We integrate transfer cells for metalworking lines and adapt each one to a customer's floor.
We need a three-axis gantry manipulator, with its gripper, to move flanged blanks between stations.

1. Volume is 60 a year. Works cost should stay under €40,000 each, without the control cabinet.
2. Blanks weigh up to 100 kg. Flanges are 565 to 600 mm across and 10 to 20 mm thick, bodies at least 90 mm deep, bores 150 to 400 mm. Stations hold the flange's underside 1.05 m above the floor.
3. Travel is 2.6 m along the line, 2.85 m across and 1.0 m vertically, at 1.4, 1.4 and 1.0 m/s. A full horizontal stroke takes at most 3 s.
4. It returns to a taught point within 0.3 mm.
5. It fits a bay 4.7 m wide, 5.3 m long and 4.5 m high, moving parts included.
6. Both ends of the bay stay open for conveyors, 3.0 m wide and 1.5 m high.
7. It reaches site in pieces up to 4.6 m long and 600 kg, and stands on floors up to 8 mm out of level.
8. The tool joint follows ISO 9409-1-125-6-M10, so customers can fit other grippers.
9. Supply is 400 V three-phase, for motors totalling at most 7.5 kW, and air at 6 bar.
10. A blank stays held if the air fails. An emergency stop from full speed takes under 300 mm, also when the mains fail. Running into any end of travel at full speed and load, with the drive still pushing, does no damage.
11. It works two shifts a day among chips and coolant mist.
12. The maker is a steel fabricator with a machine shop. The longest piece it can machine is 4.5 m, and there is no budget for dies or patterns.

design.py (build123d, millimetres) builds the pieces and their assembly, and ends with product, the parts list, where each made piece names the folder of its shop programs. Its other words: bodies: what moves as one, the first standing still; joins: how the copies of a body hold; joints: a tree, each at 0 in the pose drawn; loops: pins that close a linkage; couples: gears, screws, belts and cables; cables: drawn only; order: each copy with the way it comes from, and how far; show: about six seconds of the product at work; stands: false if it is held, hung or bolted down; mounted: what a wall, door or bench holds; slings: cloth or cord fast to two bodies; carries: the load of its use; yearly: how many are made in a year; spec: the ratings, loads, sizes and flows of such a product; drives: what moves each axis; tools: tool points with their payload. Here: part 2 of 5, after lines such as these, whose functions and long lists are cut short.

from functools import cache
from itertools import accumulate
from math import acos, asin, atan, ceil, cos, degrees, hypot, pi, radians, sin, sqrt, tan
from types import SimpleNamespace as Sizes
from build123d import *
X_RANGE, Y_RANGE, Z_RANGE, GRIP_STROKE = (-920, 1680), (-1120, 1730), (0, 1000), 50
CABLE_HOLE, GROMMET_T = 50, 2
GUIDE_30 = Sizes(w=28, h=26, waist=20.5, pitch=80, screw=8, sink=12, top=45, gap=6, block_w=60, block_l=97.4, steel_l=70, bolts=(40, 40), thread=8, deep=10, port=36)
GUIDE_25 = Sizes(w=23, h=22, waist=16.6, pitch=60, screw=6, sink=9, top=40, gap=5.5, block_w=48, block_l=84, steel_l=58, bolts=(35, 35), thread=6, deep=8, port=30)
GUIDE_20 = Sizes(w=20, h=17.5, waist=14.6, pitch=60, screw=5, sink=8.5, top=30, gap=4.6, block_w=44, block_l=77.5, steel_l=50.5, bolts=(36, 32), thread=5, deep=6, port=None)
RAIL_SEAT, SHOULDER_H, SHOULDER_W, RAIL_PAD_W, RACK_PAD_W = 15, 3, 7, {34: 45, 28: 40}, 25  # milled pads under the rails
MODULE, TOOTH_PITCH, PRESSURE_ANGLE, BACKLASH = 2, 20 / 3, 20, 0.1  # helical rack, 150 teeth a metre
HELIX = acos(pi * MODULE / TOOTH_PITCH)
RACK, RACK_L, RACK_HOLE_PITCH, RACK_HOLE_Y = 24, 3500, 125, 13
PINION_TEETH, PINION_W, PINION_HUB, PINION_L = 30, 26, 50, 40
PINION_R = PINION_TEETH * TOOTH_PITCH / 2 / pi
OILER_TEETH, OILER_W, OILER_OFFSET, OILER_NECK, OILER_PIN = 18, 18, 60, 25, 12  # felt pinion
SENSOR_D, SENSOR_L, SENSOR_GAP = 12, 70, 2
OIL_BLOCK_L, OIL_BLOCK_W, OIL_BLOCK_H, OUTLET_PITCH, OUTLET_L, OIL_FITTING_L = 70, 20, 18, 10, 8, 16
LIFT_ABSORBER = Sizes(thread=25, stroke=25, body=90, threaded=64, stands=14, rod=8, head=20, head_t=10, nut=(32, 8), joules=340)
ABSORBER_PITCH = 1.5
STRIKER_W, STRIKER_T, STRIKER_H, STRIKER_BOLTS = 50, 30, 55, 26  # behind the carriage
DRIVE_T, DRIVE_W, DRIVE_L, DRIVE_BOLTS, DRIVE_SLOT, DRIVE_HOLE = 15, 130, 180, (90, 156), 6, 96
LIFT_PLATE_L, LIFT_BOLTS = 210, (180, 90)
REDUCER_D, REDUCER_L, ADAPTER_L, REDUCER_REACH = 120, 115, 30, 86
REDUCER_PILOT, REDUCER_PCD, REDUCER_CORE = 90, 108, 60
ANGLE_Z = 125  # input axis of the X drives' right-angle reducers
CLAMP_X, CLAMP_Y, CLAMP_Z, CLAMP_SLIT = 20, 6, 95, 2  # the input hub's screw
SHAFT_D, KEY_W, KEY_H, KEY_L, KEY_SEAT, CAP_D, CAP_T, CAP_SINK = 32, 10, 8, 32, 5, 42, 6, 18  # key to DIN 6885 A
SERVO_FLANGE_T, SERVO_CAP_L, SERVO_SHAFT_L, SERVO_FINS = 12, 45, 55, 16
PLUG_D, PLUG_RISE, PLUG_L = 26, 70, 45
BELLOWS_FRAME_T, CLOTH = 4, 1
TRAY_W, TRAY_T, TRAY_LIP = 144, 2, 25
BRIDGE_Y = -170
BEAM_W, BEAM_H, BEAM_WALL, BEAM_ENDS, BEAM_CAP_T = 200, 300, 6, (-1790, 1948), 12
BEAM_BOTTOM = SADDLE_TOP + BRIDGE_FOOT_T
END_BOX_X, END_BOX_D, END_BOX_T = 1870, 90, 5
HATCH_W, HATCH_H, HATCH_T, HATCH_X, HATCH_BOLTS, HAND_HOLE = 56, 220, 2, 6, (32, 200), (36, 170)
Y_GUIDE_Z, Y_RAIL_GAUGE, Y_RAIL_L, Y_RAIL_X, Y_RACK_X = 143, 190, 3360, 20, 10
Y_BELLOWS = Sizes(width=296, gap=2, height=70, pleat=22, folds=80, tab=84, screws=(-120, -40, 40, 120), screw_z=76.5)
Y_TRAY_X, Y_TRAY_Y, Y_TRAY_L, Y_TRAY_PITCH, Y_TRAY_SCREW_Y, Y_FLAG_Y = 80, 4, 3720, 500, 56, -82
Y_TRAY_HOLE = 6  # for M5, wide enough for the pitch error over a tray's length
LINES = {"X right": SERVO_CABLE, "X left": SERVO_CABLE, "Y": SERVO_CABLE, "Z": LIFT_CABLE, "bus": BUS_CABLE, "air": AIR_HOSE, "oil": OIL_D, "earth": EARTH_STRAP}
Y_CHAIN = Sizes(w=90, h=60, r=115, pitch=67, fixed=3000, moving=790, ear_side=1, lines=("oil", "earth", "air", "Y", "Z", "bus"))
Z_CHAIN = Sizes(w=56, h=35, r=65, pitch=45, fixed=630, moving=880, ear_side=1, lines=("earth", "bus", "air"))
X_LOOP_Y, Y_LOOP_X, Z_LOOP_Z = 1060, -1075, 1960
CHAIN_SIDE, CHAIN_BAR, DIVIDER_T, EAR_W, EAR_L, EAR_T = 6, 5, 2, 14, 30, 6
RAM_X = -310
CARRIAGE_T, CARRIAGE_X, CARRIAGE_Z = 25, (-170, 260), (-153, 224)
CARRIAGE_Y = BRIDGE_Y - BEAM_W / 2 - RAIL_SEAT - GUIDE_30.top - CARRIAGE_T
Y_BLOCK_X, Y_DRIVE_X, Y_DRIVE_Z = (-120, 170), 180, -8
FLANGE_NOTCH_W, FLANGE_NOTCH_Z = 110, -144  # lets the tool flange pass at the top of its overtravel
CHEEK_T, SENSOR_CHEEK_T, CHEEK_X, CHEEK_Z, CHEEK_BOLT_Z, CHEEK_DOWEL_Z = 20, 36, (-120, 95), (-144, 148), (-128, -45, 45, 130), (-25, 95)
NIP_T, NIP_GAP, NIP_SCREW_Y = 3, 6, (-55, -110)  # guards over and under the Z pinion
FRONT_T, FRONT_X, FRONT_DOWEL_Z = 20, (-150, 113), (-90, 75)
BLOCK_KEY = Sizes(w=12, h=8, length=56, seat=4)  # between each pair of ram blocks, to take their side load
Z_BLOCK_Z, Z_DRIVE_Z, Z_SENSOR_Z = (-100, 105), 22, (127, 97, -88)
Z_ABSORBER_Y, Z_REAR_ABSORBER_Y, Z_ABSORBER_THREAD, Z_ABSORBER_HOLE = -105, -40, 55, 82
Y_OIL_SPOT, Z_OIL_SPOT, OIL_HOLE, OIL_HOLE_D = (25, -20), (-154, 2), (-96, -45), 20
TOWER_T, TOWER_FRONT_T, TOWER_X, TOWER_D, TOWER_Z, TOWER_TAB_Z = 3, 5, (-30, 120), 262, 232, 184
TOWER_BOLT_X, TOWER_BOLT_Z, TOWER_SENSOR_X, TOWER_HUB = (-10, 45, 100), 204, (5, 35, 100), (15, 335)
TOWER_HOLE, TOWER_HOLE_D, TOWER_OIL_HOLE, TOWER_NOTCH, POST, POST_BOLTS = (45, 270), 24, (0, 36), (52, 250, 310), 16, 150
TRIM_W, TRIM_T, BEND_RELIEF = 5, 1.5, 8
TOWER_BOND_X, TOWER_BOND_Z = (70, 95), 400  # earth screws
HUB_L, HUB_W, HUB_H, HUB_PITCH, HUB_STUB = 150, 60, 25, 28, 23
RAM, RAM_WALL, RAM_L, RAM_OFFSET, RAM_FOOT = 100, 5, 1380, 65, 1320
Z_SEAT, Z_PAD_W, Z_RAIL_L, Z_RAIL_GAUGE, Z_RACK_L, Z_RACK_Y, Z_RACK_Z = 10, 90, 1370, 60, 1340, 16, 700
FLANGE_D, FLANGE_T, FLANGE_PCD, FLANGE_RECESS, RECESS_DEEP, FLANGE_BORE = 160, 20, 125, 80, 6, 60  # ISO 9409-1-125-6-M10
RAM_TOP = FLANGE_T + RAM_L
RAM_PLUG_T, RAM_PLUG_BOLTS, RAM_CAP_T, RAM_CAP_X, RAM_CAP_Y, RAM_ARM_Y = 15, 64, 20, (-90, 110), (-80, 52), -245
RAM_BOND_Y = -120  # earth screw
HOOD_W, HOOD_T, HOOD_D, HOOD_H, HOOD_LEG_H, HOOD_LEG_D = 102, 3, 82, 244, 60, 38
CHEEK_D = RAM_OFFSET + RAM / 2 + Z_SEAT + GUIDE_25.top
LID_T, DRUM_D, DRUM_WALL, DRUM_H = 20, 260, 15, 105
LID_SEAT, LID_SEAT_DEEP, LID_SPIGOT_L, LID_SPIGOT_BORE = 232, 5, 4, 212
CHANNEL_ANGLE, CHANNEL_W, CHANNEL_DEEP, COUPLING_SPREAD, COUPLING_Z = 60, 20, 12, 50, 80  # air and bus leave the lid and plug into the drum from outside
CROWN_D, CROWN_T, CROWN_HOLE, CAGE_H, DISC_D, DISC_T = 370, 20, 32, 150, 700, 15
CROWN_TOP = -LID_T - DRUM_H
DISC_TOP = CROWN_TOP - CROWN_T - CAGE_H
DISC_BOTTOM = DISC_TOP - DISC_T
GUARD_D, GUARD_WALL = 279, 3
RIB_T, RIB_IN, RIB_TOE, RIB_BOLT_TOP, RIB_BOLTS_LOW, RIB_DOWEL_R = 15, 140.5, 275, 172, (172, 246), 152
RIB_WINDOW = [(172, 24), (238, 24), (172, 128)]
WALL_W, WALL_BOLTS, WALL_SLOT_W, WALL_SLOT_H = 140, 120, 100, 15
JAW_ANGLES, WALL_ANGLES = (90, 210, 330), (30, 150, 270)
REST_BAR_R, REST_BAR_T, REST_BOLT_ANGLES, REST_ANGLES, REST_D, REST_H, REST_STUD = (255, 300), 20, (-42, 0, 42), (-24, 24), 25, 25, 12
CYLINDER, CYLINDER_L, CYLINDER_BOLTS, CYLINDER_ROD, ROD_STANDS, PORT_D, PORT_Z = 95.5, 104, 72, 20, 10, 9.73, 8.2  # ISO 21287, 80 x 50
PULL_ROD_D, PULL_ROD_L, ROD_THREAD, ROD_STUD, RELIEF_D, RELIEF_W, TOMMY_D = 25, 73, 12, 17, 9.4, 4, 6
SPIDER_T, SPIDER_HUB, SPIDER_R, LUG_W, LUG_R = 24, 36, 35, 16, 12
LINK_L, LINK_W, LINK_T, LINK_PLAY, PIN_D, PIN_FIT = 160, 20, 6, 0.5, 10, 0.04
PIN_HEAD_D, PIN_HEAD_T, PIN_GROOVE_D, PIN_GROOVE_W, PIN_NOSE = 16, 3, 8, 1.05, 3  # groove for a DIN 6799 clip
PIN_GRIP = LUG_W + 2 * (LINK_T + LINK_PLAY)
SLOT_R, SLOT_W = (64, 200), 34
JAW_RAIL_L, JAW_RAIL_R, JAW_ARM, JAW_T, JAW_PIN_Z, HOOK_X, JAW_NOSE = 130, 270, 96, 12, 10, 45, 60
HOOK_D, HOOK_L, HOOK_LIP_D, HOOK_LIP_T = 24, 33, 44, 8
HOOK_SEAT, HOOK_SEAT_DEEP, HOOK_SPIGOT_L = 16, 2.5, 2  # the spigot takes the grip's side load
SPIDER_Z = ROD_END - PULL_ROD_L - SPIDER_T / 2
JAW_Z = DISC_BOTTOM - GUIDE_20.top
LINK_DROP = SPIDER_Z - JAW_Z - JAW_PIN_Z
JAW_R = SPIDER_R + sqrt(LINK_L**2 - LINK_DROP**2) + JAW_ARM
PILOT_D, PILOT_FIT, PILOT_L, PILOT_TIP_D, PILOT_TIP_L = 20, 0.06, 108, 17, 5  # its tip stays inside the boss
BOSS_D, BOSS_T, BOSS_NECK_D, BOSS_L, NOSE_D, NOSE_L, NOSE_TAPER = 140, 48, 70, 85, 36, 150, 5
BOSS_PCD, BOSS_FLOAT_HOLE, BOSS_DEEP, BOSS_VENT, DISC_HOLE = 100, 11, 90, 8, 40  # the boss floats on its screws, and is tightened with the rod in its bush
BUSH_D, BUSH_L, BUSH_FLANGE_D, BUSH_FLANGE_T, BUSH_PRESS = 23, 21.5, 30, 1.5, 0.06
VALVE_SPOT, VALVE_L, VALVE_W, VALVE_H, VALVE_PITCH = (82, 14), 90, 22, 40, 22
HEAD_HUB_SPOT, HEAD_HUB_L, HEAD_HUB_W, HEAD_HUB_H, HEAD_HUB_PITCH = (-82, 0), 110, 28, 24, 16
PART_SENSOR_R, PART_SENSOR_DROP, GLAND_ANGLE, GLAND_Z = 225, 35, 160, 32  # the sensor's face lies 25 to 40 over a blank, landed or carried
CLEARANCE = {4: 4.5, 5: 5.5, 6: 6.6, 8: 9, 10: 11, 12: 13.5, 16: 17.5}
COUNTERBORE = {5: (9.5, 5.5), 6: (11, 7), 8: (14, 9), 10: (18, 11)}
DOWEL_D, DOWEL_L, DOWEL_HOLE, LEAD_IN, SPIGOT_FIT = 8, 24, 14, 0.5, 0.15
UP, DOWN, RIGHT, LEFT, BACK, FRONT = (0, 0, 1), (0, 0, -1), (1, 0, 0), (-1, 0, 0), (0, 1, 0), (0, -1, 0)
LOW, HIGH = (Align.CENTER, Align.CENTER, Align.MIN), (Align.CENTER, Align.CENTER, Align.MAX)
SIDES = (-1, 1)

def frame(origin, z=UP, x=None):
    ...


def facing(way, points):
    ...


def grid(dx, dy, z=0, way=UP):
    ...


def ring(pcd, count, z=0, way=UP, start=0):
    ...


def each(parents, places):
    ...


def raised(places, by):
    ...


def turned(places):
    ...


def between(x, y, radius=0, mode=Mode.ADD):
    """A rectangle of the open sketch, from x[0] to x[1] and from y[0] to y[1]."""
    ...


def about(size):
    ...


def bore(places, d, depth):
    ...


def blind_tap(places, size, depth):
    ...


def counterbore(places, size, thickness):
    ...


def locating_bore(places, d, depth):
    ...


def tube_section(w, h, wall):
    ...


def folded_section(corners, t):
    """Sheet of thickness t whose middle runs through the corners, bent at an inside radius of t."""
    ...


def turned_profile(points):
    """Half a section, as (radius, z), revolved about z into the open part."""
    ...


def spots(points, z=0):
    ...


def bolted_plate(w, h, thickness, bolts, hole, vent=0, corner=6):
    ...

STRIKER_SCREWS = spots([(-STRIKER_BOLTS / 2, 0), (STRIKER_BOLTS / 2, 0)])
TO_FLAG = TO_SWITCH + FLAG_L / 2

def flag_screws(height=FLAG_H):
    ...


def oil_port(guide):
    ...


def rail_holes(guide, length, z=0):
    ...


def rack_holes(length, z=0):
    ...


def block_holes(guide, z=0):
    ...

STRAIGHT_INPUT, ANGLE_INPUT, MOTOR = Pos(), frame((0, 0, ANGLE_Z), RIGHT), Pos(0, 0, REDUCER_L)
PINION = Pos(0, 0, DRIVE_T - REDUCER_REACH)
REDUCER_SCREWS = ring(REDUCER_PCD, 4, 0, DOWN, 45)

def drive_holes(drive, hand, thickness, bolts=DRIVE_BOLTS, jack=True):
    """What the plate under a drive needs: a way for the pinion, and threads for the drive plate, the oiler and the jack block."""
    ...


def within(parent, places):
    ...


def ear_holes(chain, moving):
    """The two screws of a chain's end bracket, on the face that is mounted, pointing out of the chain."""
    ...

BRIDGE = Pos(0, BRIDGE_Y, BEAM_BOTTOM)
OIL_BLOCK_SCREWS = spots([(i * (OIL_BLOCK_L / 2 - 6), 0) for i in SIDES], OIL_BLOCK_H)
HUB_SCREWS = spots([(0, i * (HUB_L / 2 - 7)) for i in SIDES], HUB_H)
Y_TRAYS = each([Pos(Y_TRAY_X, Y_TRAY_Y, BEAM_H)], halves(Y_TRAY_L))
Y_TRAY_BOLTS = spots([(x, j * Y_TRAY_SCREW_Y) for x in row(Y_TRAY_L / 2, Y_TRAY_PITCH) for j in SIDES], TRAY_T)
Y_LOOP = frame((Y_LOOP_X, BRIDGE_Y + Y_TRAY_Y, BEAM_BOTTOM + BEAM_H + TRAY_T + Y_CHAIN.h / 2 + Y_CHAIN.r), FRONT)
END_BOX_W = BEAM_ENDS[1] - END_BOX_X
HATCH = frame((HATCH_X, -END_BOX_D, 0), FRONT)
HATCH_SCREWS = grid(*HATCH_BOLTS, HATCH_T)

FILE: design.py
def make_end_box():
    x, y = (END_BOX_W - END_BOX_T) / 2, END_BOX_T / 2 - END_BOX_D
    with BuildPart() as box:
        with BuildSketch(Plane.XY.offset(-Y_GUIDE_Z)):
            add(folded_section([(-x, 0), (-x, y), (END_BOX_W / 2, y)], END_BOX_T))
        extrude(amount=BEAM_H)
        bore(facing(LEFT, [(-END_BOX_W / 2, -Y_BELLOWS.screw_z, z) for z in Y_BELLOWS.screws]), 5, END_BOX_T)
        with BuildSketch(Plane(HATCH)):
            RectangleRounded(*HAND_HOLE, 8)
        extrude(amount=-END_BOX_T, mode=Mode.SUBTRACT)
        bore(each([HATCH], HATCH_SCREWS), 5, HATCH_T + END_BOX_T)
    return box.part


def make_end_box_cover():
    return bolted_plate(HATCH_W, HATCH_H, HATCH_T, grid(*HATCH_BOLTS), CLEARANCE[5], corner=8)


def make_bridge_tray():
    y, t = (TRAY_W - TRAY_T) / 2, TRAY_T / 2
    with BuildPart() as tray:
        with BuildSketch(Plane.YZ.offset(-Y_TRAY_L / 4)):
            add(folded_section([(-y, TRAY_LIP), (-y, t), (y, t), (y, TRAY_LIP)], TRAY_T))
        extrude(amount=Y_TRAY_L / 2)
        bore(Y_TRAY_BOLTS, Y_TRAY_HOLE, TRAY_T)
        bore(turned(within(BRIDGE * Y_TRAYS[1], each([Y_LOOP], ear_holes(Y_CHAIN, False)))), Y_TRAY_HOLE, TRAY_T)
    return tray.part


# ================================================================ carriage
CARRIAGE = Pos(RAM_X, CARRIAGE_Y, BEAM_BOTTOM + Y_GUIDE_Z)
Y_BLOCKS = [frame((x, CARRIAGE_T + GUIDE_30.top, k * Y_RAIL_GAUGE / 2), FRONT, (-way, 0, 0)) for k in SIDES for x, way in zip(Y_BLOCK_X, SIDES)]
Z_BLOCKS = [frame((i * Z_RAIL_GAUGE / 2, GUIDE_25.top - CHEEK_D, z), FRONT, (0, 0, -way)) for z, way in zip(Z_BLOCK_Z, SIDES) for i in SIDES]
BLOCK_KEYS = [frame((0, -CHEEK_D - BLOCK_KEY.seat, z), BACK, UP) for z in Z_BLOCK_Z]
Y_DRIVE = frame((Y_DRIVE_X, 0, Y_DRIVE_Z), FRONT)
Z_DRIVE = frame((CHEEK_X[0] - CHEEK_T / 2, Z_RACK_Y - RAM_OFFSET - PINION_R, Z_DRIVE_Z), LEFT, UP)
Y_STRIKERS = [frame((x - way * STRIKER_T / 2, CARRIAGE_T, Y_DRIVE_Z), FRONT, UP) for x, way in zip(CARRIAGE_X, SIDES)]
Y_OIL_BLOCK = frame((Y_OIL_SPOT[0], CARRIAGE_T, Y_OIL_SPOT[1]), BACK)
Z_OIL_BLOCK = frame((CHEEK_X[0] + CHEEK_T / 2, *Z_OIL_SPOT), RIGHT, UP)
Z_SENSORS = facing(RIGHT, [(CHEEK_X[1] + SENSOR_CHEEK_T / 2, -RAM_OFFSET, z) for z in Z_SENSOR_Z])
Z_ABSORBERS = [frame((CHEEK_X[1], Z_ABSORBER_Y, z), way) for z, way in zip(CHEEK_Z, (DOWN, UP))]  # met by the drum's lid and by the ram's cap
Z_ABSORBERS += [frame((CHEEK_X[1], Z_REAR_ABSORBER_Y, CHEEK_Z[1]))]  # the cap comes down with the weight behind it, and lands on two
NIP_GUARDS = [Pos(0, 0, z + way * NIP_T / 2) for z, way in zip(CHEEK_Z, SIDES)]
NIP_THREADS = [frame((CHEEK_X[0], y, z), way) for z, way in zip(CHEEK_Z, (DOWN, UP)) for y in NIP_SCREW_Y]
Z_JACK = frame((CHEEK_X[0] - (CHEEK_T + DRIVE_T) / 2, -CHEEK_D - FRONT_T, Z_DRIVE_Z), FRONT)
Z_LOOP = frame((RAM_X, CARRIAGE_Y - CHEEK_D - FRONT_T - Z_CHAIN.h / 2 - Z_CHAIN.r, Z_LOOP_Z), RIGHT, UP)
TOWER_TOP = BEAM_H - Y_GUIDE_Z + TRAY_T + Y_CHAIN.h + 2 * Y_CHAIN.r  # the roof's underside
TOWER_FLOOR = TOWER_Z + TOWER_T
TOWER_BOLTS = facing(FRONT, [(x, -TOWER_FRONT_T, TOWER_BOLT_Z) for x in TOWER_BOLT_X])
Y_SENSORS = spots([(x, BRIDGE_Y + Y_FLAG_Y - CARRIAGE_Y) for x in TOWER_SENSOR_X], TOWER_FLOOR)
TOWER_OUTLET = frame((TOWER_X[0], *TOWER_HOLE), LEFT)
CARRIAGE_HUB = frame((TOWER_HUB[0], 0, TOWER_HUB[1]), BACK, LEFT)
TOWER_BONDS = facing(BACK, [(x, 0, TOWER_BOND_Z) for x in TOWER_BOND_X])
POST_L = TOWER_TOP - TOWER_FLOOR
POSTS = [frame((TOWER_X[1] - TOWER_T, TOWER_NOTCH[0] + POST, TOWER_FLOOR + POST_L / 2), RIGHT), frame((TOWER_X[1] - POST, TOWER_D - TOWER_T, TOWER_FLOOR + POST_L / 2), BACK)]
POST_SCREWS = spots([(0, -POST_BOLTS / 2), (0, POST_BOLTS / 2)])


def cheek_spots(y, way, heights, cheeks=CHEEK_X):
    return facing(way, [(x, y, z) for x in cheeks for z in heights])


def make_carriage_plate():
    (left, right), (low, high), shoulder = CARRIAGE_X, CARRIAGE_Z, CHEEK_Z[1]
    with BuildPart() as plate:
        with BuildSketch(Plane.XZ) as outline:
            between((left, right), (low, shoulder))
            between((CHEEK_X[0], TOWER_X[1]), (low, high))
            fillet(outline.vertices(), 12)
            between(about(FLANGE_NOTCH_W), (low - CARRIAGE_T, FLANGE_NOTCH_Z), 9, Mode.SUBTRACT)
        extrude(amount=-CARRIAGE_T)
        counterbore(each(Y_BLOCKS, block_holes(GUIDE_30, CARRIAGE_T)), 8, CARRIAGE_T)
        counterbore(raised(each(Y_STRIKERS, STRIKER_SCREWS), CARRIAGE_T), 10, CARRIAGE_T)
        counterbore(cheek_spots(CARRIAGE_T, BACK, CHEEK_BOLT_Z), 8, CARRIAGE_T)
        bore(cheek_spots(0, FRONT, CHEEK_DOWEL_Z), DOWEL_D, DOWEL_HOLE)
        drive_holes(Y_DRIVE, -1, CARRIAGE_T)
        bore(TOWER_BOLTS, 6, TOWER_FRONT_T + CARRIAGE_T)
        bore(each([Y_OIL_BLOCK], OIL_BLOCK_SCREWS), 5, OIL_BLOCK_H + CARRIAGE_T)
        bore([frame((OIL_HOLE[0], 0, OIL_HOLE[1]), FRONT)], OIL_HOLE_D, CARRIAGE_T)
        for x, way in zip(CARRIAGE_X, (LEFT, RIGHT)):
            blind_tap(facing(way, [(x, BRIDGE_Y - BEAM_W / 2 - Y_BELLOWS.screw_z - CARRIAGE_Y, z) for z in Y_BELLOWS.screws]), 5, 10)
    return plate.part


def cheek(x, thickness):
    with BuildPart() as plate:
        with BuildSketch(Plane.YZ.offset(x)):
            between((-CHEEK_D, 0), CHEEK_Z)
        extrude(amount=thickness / 2, both=True)
        for y, way, dowels in ((0, BACK, CHEEK_DOWEL_Z), (-CHEEK_D, FRONT, FRONT_DOWEL_Z)):
            blind_tap(cheek_spots(y, way, CHEEK_BOLT_Z, [x]), 8, 16)
            bore(cheek_spots(y, way, dowels, [x]), DOWEL_D, DOWEL_HOLE)
    return plate.part


def make_drive_cheek():
    with BuildPart() as plate:
        add(cheek(CHEEK_X[0], CHEEK_T))
        drive_holes(Z_DRIVE, 1, CHEEK_T, LIFT_BOLTS, jack=False)
        blind_tap(NIP_THREADS, 5, 11)
        bore(each([Z_OIL_BLOCK], OIL_BLOCK_SCREWS), 5, OIL_BLOCK_H + CHEEK_T)
    return plate.part


def make_nip_guard():
    pitch_line = Z_RACK_Y - RAM_OFFSET
    with BuildPart() as guard:
        with BuildSketch() as outline:
            between((CHEEK_X[0] - CHEEK_T / 2, -RAM / 2 - NIP_GAP), (1 - CHEEK_D, -1))
            between((-RAM / 2 - Z_SEAT - RACK - NIP_GAP, 0), (pitch_line - MODULE - NIP_GAP, pitch_line + RACK - MODULE + SHOULDER_W + NIP_GAP), mode=Mode.SUBTRACT)  # the rack's way
            fillet(outline.vertices(), NIP_T)
        extrude(amount=NIP_T / 2, both=True)
        bore(spots([(CHEEK_X[0], y) for y in NIP_SCREW_Y], NIP_T / 2), CLEARANCE[5], NIP_T)
    return guard.part


def make_sensor_cheek():
    with BuildPart() as plate:
        add(cheek(CHEEK_X[1], SENSOR_CHEEK_T))
        bore(Z_SENSORS, SENSOR_D, SENSOR_CHEEK_T)  # M12 x 1
        bore(Z_ABSORBERS, LIFT_ABSORBER.thread, Z_ABSORBER_THREAD)  # M25 x 1.5
        bore(Z_ABSORBERS, LIFT_ABSORBER.thread - ABSORBER_PITCH, Z_ABSORBER_HOLE)
    return plate.part


def make_front_plate():
    face = -CHEEK_D - FRONT_T
    with BuildPart() as plate:
        with BuildSketch(Plane.XZ.offset(CHEEK_D)):
            between(FRONT_X, CHEEK_Z, 6)
        extrude(amount=FRONT_T)
        counterbore(each(Z_BLOCKS, block_holes(GUIDE_25, FRONT_T)), 6, FRONT_T)
        counterbore(cheek_spots(face, FRONT, CHEEK_BOLT_Z), 8, FRONT_T)
        bore(cheek_spots(-CHEEK_D, BACK, FRONT_DOWEL_Z), DOWEL_D, DOWEL_HOLE)
        bore([Z_JACK], 8, FRONT_T)
        with Locations(*BLOCK_KEYS):
            add(make_block_key(), mode=Mode.SUBTRACT)
        bore(turned(within(CARRIAGE, each([Z_LOOP], ear_holes(Z_CHAIN, False)))), 5, FRONT_T)
    return plate.part


def make_tower_front():
    t = TOWER_FRONT_T / 2
    with BuildPart() as sheet:
        with BuildSketch(Plane.YZ.offset(TOWER_X[0])):
            add(folded_section([(-t, TOWER_TAB_Z), (-t, TOWER_TOP + t), (TOWER_D, TOWER_TOP + t)], TOWER_FRONT_T))
        extrude(amount=TOWER_X[1] - TOWER_X[0])
        bore(TOWER_BOLTS, CLEARANCE[6], TOWER_FRONT_T)
        bore(each([CARRIAGE_HUB], HUB_SCREWS), 5, HUB_H + TOWER_FRONT_T)
        bore(TOWER_BONDS, 6, TOWER_FRONT_T)
        bore(raised(within(CARRIAGE, each([Y_LOOP], ear_holes(Y_CHAIN, True))), TOWER_FRONT_T), CLEARANCE[5], TOWER_FRONT_T)
    return sheet.part


def make_tower_side():
    t, (left, right), back = TOWER_T / 2, TOWER_X, TOWER_D - TOWER_T
    chain_y = BRIDGE_Y + Y_TRAY_Y - CARRIAGE_Y
    with BuildPart() as sheet:
        with BuildSketch(Plane.XZ):
            add(folded_section([(left + t, TOWER_TOP), (left + t, TOWER_Z + t), (right - TOWER_T, TOWER_Z + t)], TOWER_T))
        extrude(amount=-back)
        with BuildSketch(Plane.YZ.offset(left)):
            between((chain_y - Y_CHAIN.w / 2 - EAR_W - 2, back), (TOWER_TOP - Y_CHAIN.h - 4, TOWER_TOP))  # the chain's way in
            with Locations((0, TOWER_TOP)):  # clears the roof's bend
                Rectangle(BEND_RELIEF, BEND_RELIEF, rotation=45)
            with Locations(TOWER_HOLE):
                Circle(TOWER_HOLE_D / 2)
        extrude(amount=TOWER_T, mode=Mode.SUBTRACT)
        with BuildSketch(Plane.XY.offset(TOWER_Z)):
            with Locations((right - TOWER_T, back)):  # clears the cover's bend
                Rectangle(BEND_RELIEF, BEND_RELIEF, rotation=45)
            with Locations(TOWER_OIL_HOLE):
                Circle(TOWER_HOLE_D / 3)
        extrude(amount=TOWER_T, mode=Mode.SUBTRACT)
        bore(Y_SENSORS, SENSOR_D + 0.5, TOWER_T)
    return sheet.part


def tower_notch(grow=0, mode=Mode.ADD):
    reach, low, high = TOWER_NOTCH
    between((-reach, reach + grow), (low - grow, high + grow), 10 + grow, mode)


def make_tower_cover():
    t, (left, right) = TOWER_T / 2, TOWER_X
    with BuildPart() as sheet:
        with BuildSketch(Plane.XY.offset(TOWER_Z)):
            add(folded_section([(right - t, 0.5), (right - t, TOWER_D - t), (left, TOWER_D - t)], TOWER_T))
        extrude(amount=TOWER_TOP - TOWER_Z - 0.5)
        with BuildSketch(Plane.YZ.offset(right)):
            tower_notch()  # cable outlet
            with Locations((0, TOWER_TOP)):  # clears the roof's bend
                Rectangle(BEND_RELIEF, BEND_RELIEF, rotation=45)
        extrude(amount=-TOWER_T, mode=Mode.SUBTRACT)
        bore(raised(each(POSTS, POST_SCREWS), TOWER_T), CLEARANCE[5], TOWER_T)
    return sheet.part


def make_tower_post():
    with BuildPart() as post:
        with BuildSketch():
            Rectangle(POST, POST_L)
        extrude(amount=-POST)
        bore(POST_SCREWS, 5, POST)
    return post.part


# ================================================================ ram
RAM_AT = Pos(RAM_X, CARRIAGE_Y - RAM_OFFSET, RAM_FOOT)
RAM_MIDDLE = FLANGE_T + RAM_L / 2
Z_PAD = frame((0, -RAM / 2 - Z_SEAT, RAM_MIDDLE), FRONT, UP)
Z_RAILS = [Z_PAD * Pos(0, -i * Z_RAIL_GAUGE / 2, 0) for i in SIDES]
Z_RACK = frame((-RAM / 2 - Z_SEAT, Z_RACK_Y, Z_RACK_Z), LEFT, UP)
Z_FLAGS = [frame((RAM / 2, 0, BEAM_BOTTOM + Y_GUIDE_Z - RAM_FOOT + z - travel - way * TO_FLAG), RIGHT, UP) for z, travel, way in zip(Z_SENSOR_Z[1:], Z_RANGE, SIDES)]
FLANGE_BOLTS, FLANGE_DOWEL = ring(FLANGE_PCD, 6, 0, DOWN, 30), ring(FLANGE_PCD, 1, 0, DOWN)
RAM_CAP = Pos(0, 0, RAM_TOP + RAM_CAP_T)
CAP_BOLTS = grid(RAM_PLUG_BOLTS, RAM_PLUG_BOLTS)
RAM_BOND = frame((0, RAM_BOND_Y, 0), UP, LEFT)
HOOD_FRONT = RAM_OFFSET - CHEEK_D - FRONT_T - Z_CHAIN.h - 2 * Z_CHAIN.r - HOOD_T
HOOD = RAM_CAP * Pos(0, HOOD_FRONT, 0)


def make_ram_tube():
    with BuildPart() as ram:
        with BuildSketch(Plane.XY.offset(FLANGE_T)):
            tube_section(RAM, RAM, RAM_WALL)
        extrude(amount=RAM_L - RAM_PLUG_T)
        bore(each(Z_FLAGS, flag_screws(0)), 5, RAM_WALL)
    return ram.part


def make_tool_flange():
    with BuildPart() as flange:
        with BuildSketch():
            Circle(FLANGE_D / 2)
            Circle(FLANGE_BORE / 2, mode=Mode.SUBTRACT)
        extrude(amount=FLANGE_T)
        locating_bore([frame((0, 0, 0), DOWN)], FLANGE_RECESS, RECESS_DEEP)
        bore(FLANGE_BOLTS, 10, FLANGE_T)
        bore(FLANGE_DOWEL, 10, DOWEL_HOLE)
    return flange.part


def make_centring_ring():
    inner, outer, half = FLANGE_BORE / 2, (FLANGE_RECESS - SPIGOT_FIT) / 2, RECESS_DEEP - 0.5
    with BuildPart() as ring_:
        turned_profile([(inner, -half), (outer - 1, -half), (outer, 1 - half), (outer, half - 1), (outer - 1, half), (inner, half)])
    return ring_.part


def make_ram_plug():
    return bolted_plate(RAM, RAM, RAM_PLUG_T, CAP_BOLTS, 10, CABLE_HOLE + 3 * GROMMET_T, 2 * RAM_WALL)


def make_ram_cap():
    with BuildPart() as cap:
        with BuildSketch() as outline:
            between(RAM_CAP_X, RAM_CAP_Y)
            between(about(HOOD_W + 12), (RAM_ARM_Y, 0))
            fillet(outline.vertices(), 5)
            Circle(CABLE_HOLE / 2, mode=Mode.SUBTRACT)
        extrude(amount=-RAM_CAP_T)
        bore(CAP_BOLTS, CLEARANCE[10], RAM_CAP_T)
        bore([RAM_BOND], 6, RAM_CAP_T)
    return cap.part


def make_chain_hood():
    x, t = (HOOD_W - HOOD_T) / 2, HOOD_T / 2
    with BuildPart() as hood:
        with BuildSketch():
            add(folded_section([(-x, HOOD_D), (-x, t), (x, t), (x, HOOD_D)], HOOD_T))
        extrude(amount=HOOD_H)
        with BuildSketch(Plane.YZ):  # leaves two legs behind the chain
            between((-20, HOOD_D - HOOD_LEG_D), (-20, HOOD_LEG_H), 10)
        extrude(amount=HOOD_W, both=True, mode=Mode.SUBTRACT)
        bore(raised(within(RAM_AT * HOOD, each([Z_LOOP], ear_holes(Z_CHAIN, True))), HOOD_T), CLEARANCE[5], HOOD_T)
    return hood.part


def make_hood_lid():
    with BuildPart() as lid:
        with BuildSketch():
            between(about(HOOD_W), (0, HOOD_D), 2 * HOOD_T)
        extrude(amount=HOOD_T)
    return lid.part


# ================================================================ gripper
DRUM_PCD = DRUM_D - DRUM_WALL
LID_SCREWS, DRUM_SCREWS = ring(DRUM_PCD, 6, start=30), ring(DRUM_PCD, 6, CROWN_TOP - CROWN_T, DOWN, 30)
LID_DOWEL, DRUM_DOWELS = ring(DRUM_PCD, 1, -LID_T, UP, CHANNEL_ANGLE + 180), ring(DRUM_PCD, 2, CROWN_TOP)
CHANNEL = Rot(0, 0, CHANNEL_ANGLE) * Pos(0, 0, -LID_T)
COUPLINGS = [Rot(0, 0, CHANNEL_ANGLE + i * COUPLING_SPREAD) * frame((DRUM_D / 2, 0, CROWN_TOP + COUPLING_Z), RIGHT) for i in SIDES]  # air and bus
RIBS = [Rot(0, 0, 60 * k) * Pos(0, 0, DISC_TOP) for k in range(6)]
WALLS = [Rot(0, 0, a) * Pos(RIB_IN + RIB_T / 2, 0, DISC_TOP) for a in WALL_ANGLES]
RIB_TOP_SCREWS, RIB_LOW_SCREWS = spots([(RIB_BOLT_TOP, 0)], CAGE_H), facing(DOWN, [(r, 0, 0) for r in RIB_BOLTS_LOW])
RIB_DOWELS = [frame((RIB_DOWEL_R, 0, 0), DOWN), frame((RIB_DOWEL_R, 0, CAGE_H))]  # all ribs are reamed alike, and two opposite ones are dowelled
DISC_DOWELS, CROWN_DOWELS = (each(RIBS[::3], [dowel_]) for dowel_ in RIB_DOWELS)
WALL_TOP_SCREWS, WALL_LOW_SCREWS = spots([(0, i * WALL_BOLTS / 2) for i in SIDES], CAGE_H), facing(DOWN, [(0, i * WALL_BOLTS / 2, 0) for i in SIDES])
GUARD_SCREW = frame((RIB_T / 2, 0, CAGE_H / 2), RIGHT)
CROWN_SCREWS = raised(each(RIBS, RIB_TOP_SCREWS) + each(WALLS, WALL_TOP_SCREWS), CROWN_T)
DISC_SCREWS = raised(each(RIBS, RIB_LOW_SCREWS) + each(WALLS, WALL_LOW_SCREWS), DISC_T)
CYLINDER_AT = frame((0, 0, CROWN_TOP + CYLINDER_L), DOWN)
CYLINDER_SCREWS = grid(CYLINDER_BOLTS, CYLINDER_BOLTS, CROWN_TOP - CROWN_T, DOWN)
VALVE, HEAD_HUB = Pos(*VALVE_SPOT, CROWN_TOP), Pos(*HEAD_HUB_SPOT, CROWN_TOP)
VALVE_SCREWS, HEAD_HUB_SCREWS = spots([(0, i * (VALVE_L / 2 - 5)) for i in SIDES], 6), spots([(0, i * (HEAD_HUB_L / 2 - 5)) for i in SIDES], 6)
GLAND = Rot(0, 0, GLAND_ANGLE) * frame((DRUM_D / 2, 0, CROWN_TOP + GLAND_Z), RIGHT)
PART_SENSOR = Rot(0, 0, GLAND_ANGLE) * Pos(PART_SENSOR_R, 0, DISC_TOP)
JAW_WAYS = [Rot(0, 0, a) for a in JAW_ANGLES]
JAW_RAILS = each(JAW_WAYS, [frame((JAW_RAIL_R, 0, DISC_BOTTOM), DOWN)])
JAWS = each(JAW_WAYS, [Pos(JAW_R, 0, JAW_Z)])
JAW_BLOCK = frame((0, 0, GUIDE_20.top), DOWN)
HOOK = frame((HOOK_X, 0, -JAW_T - HOOK_L), DOWN)
LINK_SLOPE = asin(LINK_DROP / LINK_L)
LINKS = each(JAW_WAYS, [frame((SPIDER_R, 0, SPIDER_Z), BACK, (cos(LINK_SLOPE), 0, -sin(LINK_SLOPE)))])
REST_BARS = [Rot(0, 0, a) * frame((0, 0, DISC_BOTTOM - REST_BAR_T), DOWN) for a in WALL_ANGLES]
REST_BOLTS, REST_SEATS = ([Rot(0, 0, a) * Pos(sum(REST_BAR_R) / 2, 0, 0) for a in angles] for angles in (REST_BOLT_ANGLES, REST_ANGLES))
REST_SCREWS = turned(raised(each(REST_BARS, REST_BOLTS), -REST_BAR_T - DISC_T))
BOSS = frame((0, 0, DISC_BOTTOM), DOWN)
BOSS_SCREWS = ring(BOSS_PCD, 3, BOSS_T, UP, 90)


def make_drum_lid():
    spigot, end = (LID_SEAT - SPIGOT_FIT) / 2, -LID_T - LID_SPIGOT_L
    with BuildPart() as lid:
        turned_profile([(FLANGE_BORE / 2, 0), (DRUM_D / 2, 0), (DRUM_D / 2, -LID_T), (spigot, -LID_T), (spigot, end + 1), (spigot - 1, end),
                        (LID_SPIGOT_BORE / 2, end), (LID_SPIGOT_BORE / 2, -LID_T), (FLANGE_BORE / 2, -LID_T)])
        locating_bore([Pos()], FLANGE_RECESS, RECESS_DEEP)
        with BuildSketch(Plane(CHANNEL).offset(CHANNEL_DEEP)):  # way for air and bus from the ram's bore to the rim
            between((0, DRUM_D), about(CHANNEL_W))
        extrude(amount=-CHANNEL_DEEP - LID_SPIGOT_L, mode=Mode.SUBTRACT)
        counterbore(raised(FLANGE_BOLTS, LID_T), 10, LID_T)
        bore(turned(FLANGE_DOWEL), 10, DOWEL_HOLE)
        bore(turned(LID_DOWEL), DOWEL_D, LID_T)
        counterbore(LID_SCREWS, 6, LID_T)
    return lid.part

def make_drum():
    with BuildPart() as drum:
        with BuildSketch(Plane.XY.offset(CROWN_TOP)):
            Circle(DRUM_D / 2)
            Circle(DRUM_D / 2 - DRUM_WALL, mode=Mode.SUBTRACT)
        extrude(amount=DRUM_H)
        locating_bore([Pos(0, 0, -LID_T)], LID_SEAT, LID_SEAT_DEEP)
        blind_tap(raised(LID_SCREWS, -LID_T) + raised(DRUM_SCREWS, -CROWN_T), 6, 14)
        bore(LID_DOWEL + turned(DRUM_DOWELS), DOWEL_D, DOWEL_HOLE)
        bore([GLAND, *COUPLINGS], 16, DRUM_WALL + 2)  # M16 x 1.5
    return drum.part


def make_crown_plate():
    with BuildPart() as plate:
        with BuildSketch(Plane.XY.offset(CROWN_TOP)):
            Circle(CROWN_D / 2)
            Circle(CROWN_HOLE / 2, mode=Mode.SUBTRACT)
        extrude(amount=-CROWN_T)
        counterbore(CROWN_SCREWS, 6, CROWN_T)
        counterbore(DRUM_SCREWS, 6, CROWN_T)
        bore(CYLINDER_SCREWS, CLEARANCE[10], CROWN_T)
        bore(DRUM_DOWELS + turned(CROWN_DOWELS), DOWEL_D, DOWEL_HOLE)
        bore(raised(each([VALVE], VALVE_SCREWS) + each([HEAD_HUB], HEAD_HUB_SCREWS), -6), 4, CROWN_T)
    return plate.part


def make_rib():
    with BuildPart() as rib:
        with BuildSketch(Plane.XZ):
            with BuildLine():
                Polyline((RIB_IN, 0), (RIB_TOE, 0), (CROWN_D / 2, CAGE_H), (RIB_IN, CAGE_H), close=True)
            make_face()
        extrude(amount=RIB_T / 2, both=True)
        with BuildSketch(Plane.XZ) as window:
            with BuildLine():
                Polyline(*RIB_WINDOW, close=True)
            make_face()
            fillet(window.vertices(), 5)
        extrude(amount=RIB_T, both=True, mode=Mode.SUBTRACT)
        blind_tap(RIB_TOP_SCREWS + RIB_LOW_SCREWS, 6, 14)
        bore(RIB_DOWELS, DOWEL_D, DOWEL_HOLE)
    return rib.part


def make_cage_wall():
    with BuildPart() as wall:
        with BuildSketch(Plane.YZ):
            between(about(WALL_W), (0, CAGE_H))
            between(about(WALL_SLOT_W), (-WALL_SLOT_H, WALL_SLOT_H), 5, Mode.SUBTRACT)
        extrude(amount=RIB_T / 2, both=True)
        blind_tap(WALL_TOP_SCREWS + WALL_LOW_SCREWS, 6, 14)
        bore([GUARD_SCREW], 6, RIB_T)  # a set screw keeps the guard from rattling
    return wall.part


def make_linkage_guard():
    with BuildPart() as guard:
        with BuildSketch():
            Circle(GUARD_D / 2)
            Circle(GUARD_D / 2 - GUARD_WALL, mode=Mode.SUBTRACT)
        extrude(amount=CAGE_H - 0.5)
    return guard.part


def make_jaw_disc():
    with BuildPart() as disc:
        with BuildSketch(Plane.XY.offset(DISC_TOP)):
            Circle(DISC_D / 2)
            Circle(DISC_HOLE / 2, mode=Mode.SUBTRACT)
            with Locations(*each(JAW_WAYS, [Pos(sum(SLOT_R) / 2, 0, 0)])):
                RectangleRounded(SLOT_R[1] - SLOT_R[0], SLOT_W, 6, mode=Mode.SUBTRACT)
        extrude(amount=-DISC_T)
        bore(DISC_SCREWS, CLEARANCE[6], DISC_T)
        bore(turned(DISC_DOWELS), DOWEL_D, DISC_T)
        bore(each([BOSS], BOSS_SCREWS), 8, BOSS_T + DISC_T)
        bore(each(JAW_RAILS, rail_holes(GUIDE_20, JAW_RAIL_L)), GUIDE_20.screw, DISC_T)
        bore(REST_SCREWS, CLEARANCE[8], DISC_T)
        bore([PART_SENSOR], SENSOR_D, DISC_T)  # M12 x 1
    return disc.part


def make_rest_bar():
    with BuildPart() as bar:
        with BuildSketch():
            with BuildLine():
                middle = CenterArc((0, 0), sum(REST_BAR_R) / 2, -REST_BOLT_ANGLES[-1] - 2, 2 * REST_BOLT_ANGLES[-1] + 4, mode=Mode.PRIVATE)
            SlotArc(middle, REST_BAR_R[1] - REST_BAR_R[0])
        extrude(amount=-REST_BAR_T)
        bore(REST_BOLTS + REST_SEATS, 8, REST_BAR_T)
    return bar.part


def make_pilot_boss():
    """It guides the rod, whose tip it hides, and its nose stands in the blank's bore."""
    with BuildPart() as boss:
        turned_profile([(0, 0), (BOSS_D / 2, 0), (BOSS_D / 2, BOSS_T - 2), (BOSS_D / 2 - 2, BOSS_T), (BOSS_NECK_D / 2, BOSS_T), (BOSS_NECK_D / 2, BOSS_L - 2), (BOSS_NECK_D / 2 - 2, BOSS_L),
                        (NOSE_D / 2, BOSS_L), (NOSE_D / 2, NOSE_L - NOSE_TAPER), (NOSE_D / 2 - NOSE_TAPER, NOSE_L), (0, NOSE_L)])
        locating_bore([frame((0, 0, 0), DOWN)], BUSH_D, BOSS_DEEP)
        bore([Pos(0, 0, NOSE_L)], BOSS_VENT, NOSE_L)
        bore(BOSS_SCREWS, BOSS_FLOAT_HOLE, BOSS_T)
    return boss.part


def stud_profile(length):
    """A rod's M12 stud with its relief, from the shoulder at z = 0 up to the axis."""
    return [(RELIEF_D / 2, 0), (RELIEF_D / 2, RELIEF_W), (ROD_THREAD / 2, RELIEF_W), (ROD_THREAD / 2, length - 1), (ROD_THREAD / 2 - 1, length), (0, length)]


def make_pull_rod():
    with BuildPart() as rod:
        turned_profile([(0, -PULL_ROD_L), (PULL_ROD_D / 2, -PULL_ROD_L), (PULL_ROD_D / 2, 0), *stud_profile(ROD_STUD)])
        blind_tap([frame((0, 0, -PULL_ROD_L), DOWN)], ROD_THREAD, ROD_STUD + 3)
        bore([frame((PULL_ROD_D / 2, 0, -PULL_ROD_L / 3), RIGHT)], TOMMY_D, PULL_ROD_D)
    return rod.part


def make_pilot_rod():
    r = (PILOT_D - PILOT_FIT) / 2
    with BuildPart() as rod:
        turned_profile([(0, -PILOT_L), (PILOT_TIP_D / 2, -PILOT_L), (r, PILOT_TIP_L - PILOT_L), (r, 0), *stud_profile(SPIDER_T + ROD_STUD)])
        bore([frame((PILOT_D / 2, 0, -2 * TOMMY_D), RIGHT)], TOMMY_D, PILOT_D)
    return rod.part


def make_spider():
    with BuildPart() as spider:
        with BuildSketch() as outline:
            Circle(SPIDER_HUB / 2)
            with Locations(*each(JAW_WAYS, [Pos((SPIDER_R + LUG_R) / 2, 0, 0)])):
                Rectangle(SPIDER_R + LUG_R, LUG_W)
            fillet([v for v in outline.vertices() if hypot(v.X, v.Y) < SPIDER_R], 5.5)
        extrude(amount=SPIDER_T / 2, both=True)
        bore([Pos(0, 0, SPIDER_T / 2)], ROD_THREAD + 0.2, SPIDER_T)
        bore(each(JAW_WAYS, [frame((SPIDER_R, LUG_W / 2, 0), BACK)]), PIN_D, LUG_W)
    return spider.part


def make_link():
    with BuildPart() as link:
        with BuildSketch():
            with Locations((LINK_L / 2, 0)):
                SlotCenterToCenter(LINK_L, LINK_W)
        extrude(amount=LINK_T / 2, both=True)
        bore(spots([(0, 0), (LINK_L, 0)], LINK_T / 2), PIN_D, LINK_T)
    return link.part


def make_link_pin():
    r, groove, end = (PIN_D - PIN_FIT) / 2, PIN_GRIP + PIN_GROOVE_W, PIN_GRIP + PIN_GROOVE_W + PIN_NOSE
    with BuildPart() as pin:
        turned_profile([(0, -PIN_HEAD_T), (PIN_HEAD_D / 2, -PIN_HEAD_T), (PIN_HEAD_D / 2, 0), (r, 0), (r, PIN_GRIP), (PIN_GROOVE_D / 2, PIN_GRIP), (PIN_GROOVE_D / 2, groove), (r, groove),
                        (r, end - 1), (r - 1, end), (0, end)])
    return pin.part


def make_jaw_slide():
    tail, neck = -JAW_ARM - LUG_R, LUG_R - JAW_ARM
    with BuildPart() as slide:
        with BuildSketch() as outline:
            between((neck + LUG_R, JAW_NOSE), about(GUIDE_20.block_w))
            between((tail, 0), about(LUG_W))
            fillet([v for v in outline.vertices() if v.X > tail], 6.5)
        extrude(amount=-JAW_T)
        with BuildSketch():
            between((tail, neck), about(LUG_W))
        extrude(amount=JAW_PIN_Z + LUG_R)
        bore([frame((-JAW_ARM, LUG_W / 2, JAW_PIN_Z), BACK)], PIN_D, LUG_W)
        counterbore(each([JAW_BLOCK], block_holes(GUIDE_20, JAW_T)), 5, JAW_T)
        bore([Pos(HOOK_X, 0, 0)], 8, JAW_T)
        bore(raised([HOOK], -HOOK_L), HOOK_SEAT, HOOK_SEAT_DEEP)
    return slide.part


def make_jaw_hook():
    spigot, end = (HOOK_SEAT - SPIGOT_FIT) / 2, -HOOK_L - HOOK_SPIGOT_L
    with BuildPart() as hook:
        turned_profile([(0, 0), (HOOK_LIP_D / 2 - 3, 0), (HOOK_LIP_D / 2, -3), (HOOK_LIP_D / 2, -HOOK_LIP_T), (HOOK_D / 2, -HOOK_LIP_T), (HOOK_D / 2, -HOOK_L),
                        (spigot, -HOOK_L), (spigot, end + LEAD_IN), (spigot - LEAD_IN, end), (0, end)])
        counterbore([Pos()], 8, -end)
    return hook.part


# ================================================================ bought units
def rail_section(guide, play):
    w, waist, h = guide.w / 2 + play, guide.waist / 2 + play, guide.h
    half = [(w, -play), (w, 0.45 * h), (waist, 0.58 * h), (waist, 0.68 * h), (w, 0.8 * h), (w, 0.95 * h + play), (w - 0.05 * h, h + play)]
    with BuildSketch(Plane.YZ) as section:
        with BuildLine():
            Polyline(*half, *[(-y, z) for y, z in reversed(half)], close=True)
        make_face()
    return section.sketch


def make_rail(guide, length):
    with BuildPart() as rail:
        extrude(rail_section(guide, 0), length / 2, both=True)
        bore(rail_holes(guide, length, guide.h), guide.screw + 1, guide.h)
        bore(rail_holes(guide, length, guide.h), COUNTERBORE[guide.screw][0], guide.sink)
    return rail.part


def make_guide_block(guide):
    with BuildPart() as block:
        with BuildSketch(Plane.YZ):
            between(about(guide.block_w), (guide.gap, guide.top), 1)
        extrude(amount=guide.steel_l / 2, both=True)
        with BuildSketch(Plane.YZ):  # end caps with wipers
            between(about(guide.block_w - 2), (guide.gap, guide.top - 2))
        extrude(amount=guide.block_l / 2, both=True)
        extrude(rail_section(guide, 0.15), guide.block_l, both=True, mode=Mode.SUBTRACT)
        bore(block_holes(guide), guide.thread, guide.deep)
        if guide.port:
            bore([oil_port(guide)], 6, 7)
    return block.part


FLANK = atan(tan(radians(PRESSURE_ANGLE)) / cos(HELIX))  # pressure angle across the axis


def make_rack(length):
    """The pitch line lies on y = 0, the teeth point to -y, and a gap is centred on x = 0 at half height."""
    teeth, slant = round(length / TOOTH_PITCH), RACK * tan(HELIX)
    tip, root = TOOTH_PITCH / 4 - MODULE * tan(FLANK) - BACKLASH / 2, TOOTH_PITCH / 4 + 1.25 * MODULE * tan(FLANK) - BACKLASH / 2
    middles = [(k - teeth // 2 + 0.5) * TOOTH_PITCH + slant / 2 for k in range(teeth - 1)]
    flanks = [point for x in middles for point in ((x - root, 1.25 * MODULE), (x - tip, -MODULE), (x + tip, -MODULE), (x + root, 1.25 * MODULE))]
    start, end = (slant - length) / 2, (slant + length) / 2
    with BuildPart() as rack:
        with BuildSketch():
            Polygon((start, RACK - MODULE), (start, 1.25 * MODULE), *flanks, (end, 1.25 * MODULE), (end, RACK - MODULE), align=None)
        extrude(amount=RACK / cos(HELIX), dir=(-sin(HELIX), 0, cos(HELIX)))
        counterbore(rack_holes(length, RACK), 6, RACK)
    return rack.part


def helical_teeth(teeth, width, in_mesh):
    """Involute teeth from z = 0 up; one of them points along +y at the height in_mesh."""
    pitch_r = teeth * TOOTH_PITCH / 2 / pi
    base, root = pitch_r * cos(FLANK), pitch_r - 1.25 * MODULE
    involute = lambda r: tan(acos(min(base / r, 1))) - acos(min(base / r, 1))
    flank = [(r, pi / 2 / teeth + involute(pitch_r) - involute(r)) for r in (root, pitch_r - MODULE / 2, pitch_r + MODULE / 4, pitch_r + MODULE)]
    twist = tan(HELIX) / pitch_r
    tooth = [(r, -a) for r, a in flank] + flank[::-1]
    angles = [pi / 2 - twist * in_mesh + 2 * pi * k / teeth for k in range(teeth)]
    with BuildSketch() as section:
        with BuildLine():
            for middle, following in zip(angles, angles[1:] + angles[:1]):
                points = [(r * cos(middle + a), r * sin(middle + a)) for r, a in tooth]
                Spline(*points[:4])
                Line(*points[3:5])
                Spline(*points[4:])
                Line(points[7], (root * cos(following + tooth[0][1]), root * sin(following + tooth[0][1])))
        make_face()
    return Solid.extrude_linear_with_rotation(section.face(), (0, 0, 0), (0, 0, width), degrees(twist * width))


def make_pinion():
    with BuildPart() as pinion:
        add(helical_teeth(PINION_TEETH, PINION_W, PINION_W / 2))
        Cylinder(PINION_HUB / 2, PINION_L, align=LOW)
        locating_bore([Pos(0, 0, PINION_L)], SHAFT_D, PINION_L)
        with BuildSketch():
            between((0, SHAFT_D / 2 - KEY_SEAT + KEY_H + 0.3), about(KEY_W))
        extrude(amount=PINION_L, mode=Mode.SUBTRACT)
    return pinion.part


def make_oiler_wheel(depth):
    """Felt pinion, from its lower face up; depth is how far its seat lies under the drive plate."""
    with BuildPart() as wheel:
        add(helical_teeth(OILER_TEETH, OILER_W, PINION.position.Z + PINION_W / 2 + depth + OILER_NECK + OILER_W))
        bore([Pos(0, 0, OILER_W)], OILER_PIN + 0.1, OILER_W)
    return wheel.part


def make_oiler_axle():
    low = -OILER_NECK - OILER_W - 0.2
    with BuildPart() as axle:
        turned_profile([(0, 12), (4, 12), (4, 0), (9, 0), (9, 0.2 - OILER_NECK), (OILER_PIN / 2, 0.2 - OILER_NECK), (OILER_PIN / 2, low), (9, low), (9, low - 3), (0, low - 3)])
    return axle.part


KEY_SEAT_AT = frame((SHAFT_D / 2 - KEY_SEAT, 0, PINION_L / 2), RIGHT, UP)


def make_key(length=KEY_L, w=KEY_W, h=KEY_H):
    with BuildPart() as key:
        with BuildSketch():
            SlotOverall(length, w)
        extrude(amount=h)
    return key.part


def make_block_key():
    return make_key(BLOCK_KEY.length, BLOCK_KEY.w, BLOCK_KEY.h)


def motor_screws(servo, z=0):
    return ring(servo.pcd, 4, z, UP, 45)


CLAMP_SCREW = frame((CLAMP_X, CLAMP_Y, CLAMP_Z), BACK)
CLAMP_THREAD = CLAMP_SCREW * Pos(0, 0, -CLAMP_Y - CLAMP_SLIT / 2)


def make_reducer_housing(servo, angled=False):
    pilot, r, neck = REDUCER_PILOT / 2 - 0.01, REDUCER_D / 2, REDUCER_L - ADAPTER_L
    inlet = ANGLE_INPUT if angled else STRAIGHT_INPUT
    with BuildPart() as housing:
        turned_profile([(0, -12), (pilot - 1, -12), (pilot, -11), (pilot, 0), (r, 0), (r, 28), (r - 2, 30), (r - 2, 70), (r, 72), (r, neck), (0, neck)])
        if angled:
            with BuildSketch(Plane(inlet).offset(neck)):  # bevel stage
                RectangleRounded(REDUCER_D + 2, REDUCER_D, 8)
            extrude(amount=-neck - r - 1)
            bore([Pos(0, 0, ANGLE_Z + REDUCER_CORE / 2 + 5)], REDUCER_CORE + 2, ANGLE_Z)
        with BuildSketch(Plane(inlet * MOTOR)):
            RectangleRounded(servo.flange, servo.flange, 12)
        extrude(amount=-ADAPTER_L)
        locating_bore([inlet * MOTOR], servo.spigot, 6)
        bore([inlet * MOTOR], REDUCER_CORE, REDUCER_L)
        bore([Pos(0, 0, neck)], REDUCER_CORE, neck + 12)
        bore(REDUCER_SCREWS + each([inlet * MOTOR], motor_screws(servo)), 8, 16)
        bore(turned([inlet * CLAMP_SCREW]), COUNTERBORE[6][0], servo.flange)  # way for the key
    return housing.part


def make_reducer_input(servo, angled=False):
    with BuildPart() as hub:
        with Locations((0, 0, REDUCER_L - 10)):
            Cylinder(REDUCER_CORE / 2 - 0.05, REDUCER_L - 10.2 - REDUCER_CORE / 2 if angled else SERVO_SHAFT_L, align=HIGH)
        locating_bore([Pos(0, 0, REDUCER_L - 10)], servo.shaft, SERVO_SHAFT_L - 8)
        with BuildSketch(Plane.XY.offset(REDUCER_L)):
            between((0, REDUCER_CORE), about(CLAMP_SLIT))
        extrude(amount=-SERVO_SHAFT_L, mode=Mode.SUBTRACT)
        bore(turned([CLAMP_SCREW]), COUNTERBORE[6][0], REDUCER_CORE)
        bore([CLAMP_SCREW], CLEARANCE[6], CLAMP_Y)
        bore([CLAMP_THREAD], 6, 15)
    return hub.part


def make_reducer_output(angled=False):
    """Planet carrier and shaft, measured from the pinion's lower face."""
    r, core = SHAFT_D / 2, REDUCER_CORE / 2 - 0.05
    top = REDUCER_REACH + (ANGLE_Z + REDUCER_CORE / 2 if angled else REDUCER_L - SERVO_SHAFT_L - 10.2)
    with BuildPart() as shaft:
        turned_profile([(0, 1), (r - 1, 1), (r, 2), (r, PINION_L), (22.5, PINION_L), (22.5, REDUCER_REACH - 12), (core, REDUCER_REACH - 12), (core, top), (0, top)])
        with Locations(KEY_SEAT_AT):
            add(make_key(), mode=Mode.SUBTRACT)
        bore([frame((0, 0, 1), DOWN)], 8, 19)
    return shaft.part


def servo_plug(servo):
    """Where the cable leaves the motor's angled plug, pointing to the shaft's end."""
    return frame((0, servo.body / 2 + PLUG_RISE - PLUG_D / 2, servo.length - SERVO_CAP_L / 2 - PLUG_L), DOWN)


def make_servo_case(servo):
    r, stack = servo.body / 2, servo.length - SERVO_CAP_L
    with BuildPart() as case:
        with BuildSketch():
            RectangleRounded(servo.flange, servo.flange, 12)
        extrude(amount=SERVO_FLANGE_T)
        turned_profile([(0, -5), (servo.spigot / 2 - 1, -5), (servo.spigot / 2 - 0.01, -4), (servo.spigot / 2 - 0.01, 1), (r, 1), (r, stack - 1), (r - 2, stack), (r, stack + 1), (r, servo.length - 8),
                        (r - 8, servo.length), (r * 0.6, servo.length), (r * 0.6, servo.length - 4), (r * 0.25, servo.length - 4), (r * 0.25, servo.length + 2), (0, servo.length + 2)])
        with BuildSketch(Plane.XY.offset(40)):  # cooling fins
            with PolarLocations(r, SERVO_FINS, 180 / SERVO_FINS):
                Rectangle(14, 12)
        extrude(amount=stack - 60, mode=Mode.SUBTRACT)
        with Locations(frame((0, r - 5, servo.length - SERVO_CAP_L / 2), BACK)):
            Cylinder(PLUG_D / 2 + 2, PLUG_RISE + 8, align=LOW)
        with Locations(servo_plug(servo)):
            Cylinder(PLUG_D / 2, PLUG_L, align=HIGH)
        bore(motor_screws(servo, SERVO_FLANGE_T), CLEARANCE[8], SERVO_FLANGE_T)
        bore([frame((0, 0, -5), DOWN)], servo.shaft + 0.1, stack)
        with Locations((0, 0, 30)):
            Cylinder(r / 2 + 0.5, stack - 60, align=LOW, mode=Mode.SUBTRACT)
    return case.part


def make_servo_rotor(servo):
    r, iron, stack = servo.shaft / 2, servo.body / 4, servo.length - SERVO_CAP_L
    with BuildPart() as rotor:
        turned_profile([(0, -SERVO_SHAFT_L), (r - 1, -SERVO_SHAFT_L), (r, 1 - SERVO_SHAFT_L), (r, 30.2), (iron, 30.2), (iron, stack - 30.2), (r, stack - 30.2), (r, stack - 6), (0, stack - 6)])
    return rotor.part


def bellows_screws(bellows):
    return spots([(x, bellows.screw_z) for x in bellows.screws], BELLOWS_FRAME_T)


def make_bellows_frame(bellows):
    with BuildPart() as plate:
        with BuildSketch():
            between(about(bellows.width), (bellows.gap, bellows.tab))
            between(about(bellows.width - 2 * (bellows.pleat + CLOTH)), (0, bellows.height - bellows.pleat - CLOTH), mode=Mode.SUBTRACT)
        extrude(amount=BELLOWS_FRAME_T)
        bore(bellows_screws(bellows), CLEARANCE[5], BELLOWS_FRAME_T)
    return plate.part


def make_bellows(bellows, length):
    """Runs along z between two end frames; y = 0 is the face that it covers."""
    step = (length - 2 * BELLOWS_FRAME_T) / bellows.folds / 2

    def fold(k):
        inset = bellows.pleat * (1 - k % 2)
        x, y, low = bellows.width / 2 - inset, bellows.height - inset, bellows.gap
        half = [(x, y), (x, low), (x - CLOTH, low), (x - CLOTH, y - CLOTH)]
        return Wire.make_polygon([(*point, BELLOWS_FRAME_T + k * step) for point in half + [(-u, v) for u, v in half[::-1]]])

    with BuildPart() as cover:
        add(Solid.make_loft([fold(k) for k in range(2 * bellows.folds + 1)], ruled=True))
    return cover.part


def chain_lanes(chain):
    """How far each line lies off the chain's middle, and where the dividers stand."""
    inside = chain.w - 2 * CHAIN_SIDE + DIVIDER_T
    spare = (inside - sum(LINES[name] for name in chain.lines)) / len(chain.lines)
    edges = list(accumulate((LINES[name] + spare for name in chain.lines), initial=-inside / 2))
    return {name: (a + b) / 2 for name, a, b in zip(chain.lines, edges, edges[1:])}, edges[1:-1]


def make_chain(chain):
    """The bend's centre is the origin; the fixed run lies at -y and the moving run at +y, both toward +x."""
    r, h, arc = chain.r, chain.h, pi * chain.r

    def link(s):
        if s < 0:
            return Location((-s, -r), 180)
        return Location((s - arc, r), 0) if s > arc else Location((-r * sin(s / r), -r * cos(s / r)), 180 - degrees(s / r))

    stations = [k * chain.pitch for k in range(ceil((2 * EAR_L - chain.fixed) / chain.pitch), int((arc + chain.moving - 2 * EAR_L) // chain.pitch) + 1)]
    with BuildPart() as carrier:
        with BuildSketch(Plane.XY.offset(-chain.w / 2), Plane.XY.offset(chain.w / 2 - CHAIN_SIDE)):  # side links
            Circle(r + h / 2)
            Circle(r - h / 2, mode=Mode.SUBTRACT)
            between((0, 2 * r), about(4 * r), mode=Mode.SUBTRACT)
            between((0, chain.fixed), (-r - h / 2, h / 2 - r))
            between((0, chain.moving), (r - h / 2, r + h / 2))
            with Locations(*[link(s) for s in stations]):
                Circle(h / 5, mode=Mode.SUBTRACT)
            with Locations(*each([link(s) for s in stations], [Pos(0, j * h / 2) for j in SIDES])):
                Rectangle(h / 6, h / 6, rotation=45, mode=Mode.SUBTRACT)
        extrude(amount=CHAIN_SIDE)
        with BuildSketch():  # cross bars
            with Locations(*each([link(s + chain.pitch / 2) for s in stations[:-1]], [Pos(0, j * (h / 2 - CHAIN_BAR / 2 - 1.5)) for j in SIDES])):
                Rectangle(chain.pitch * 0.4, CHAIN_BAR)
        extrude(amount=chain.w / 2 - CHAIN_SIDE, both=True)
        with Locations(*each([link(s + chain.pitch / 2) for s in stations[:-1:2]], [Pos(0, 0, z) for z in chain_lanes(chain)[1]])):  # dividers
            Box(chain.pitch * 0.2, h - 2 * CHAIN_BAR, DIVIDER_T)
        for moving in (False, True):  # end brackets
            ears = ear_holes(chain, moving)
            with Locations(*ears):
                Box(EAR_L, EAR_W, EAR_T, align=HIGH)
            bore(ears, CLEARANCE[5], EAR_T)
    return carrier.part


def make_absorber(absorber):
    """Screws in at z = 0, where its lock ring seats."""
    r, tail, end = absorber.thread / 2, absorber.stands - absorber.threaded, absorber.stands - absorber.body
    with BuildPart() as body:
        turned_profile([(0, tail), (r - 1, tail), (r, tail + 1), (r, absorber.stands - 1), (r - 1, absorber.stands), (0, absorber.stands)])
        with Locations((0, 0, end)):
            Cylinder(r - 1.5, absorber.body, align=LOW)
        bore([Pos(0, 0, absorber.stands)], absorber.rod, absorber.stroke + 20)
    return body.part


def make_absorber_rod(absorber):
    r, head, low = absorber.rod / 2, absorber.head / 2, absorber.stands + absorber.stroke
    with BuildPart() as rod:
        turned_profile([(0, absorber.stands - 18), (r, absorber.stands - 18), (r, low), (head, low), (head, low + absorber.head_t - 2), (head - 2, low + absorber.head_t), (0, low + absorber.head_t)])
    return rod.part


def make_rest_pad():
    with BuildPart() as pad_:
        turned_profile([(0, -REST_STUD), (4, -REST_STUD), (4, 0), (REST_D / 2, 0), (REST_D / 2, REST_H - 3), (REST_D / 2 - 3, REST_H), (0, REST_H)])
    return pad_.part
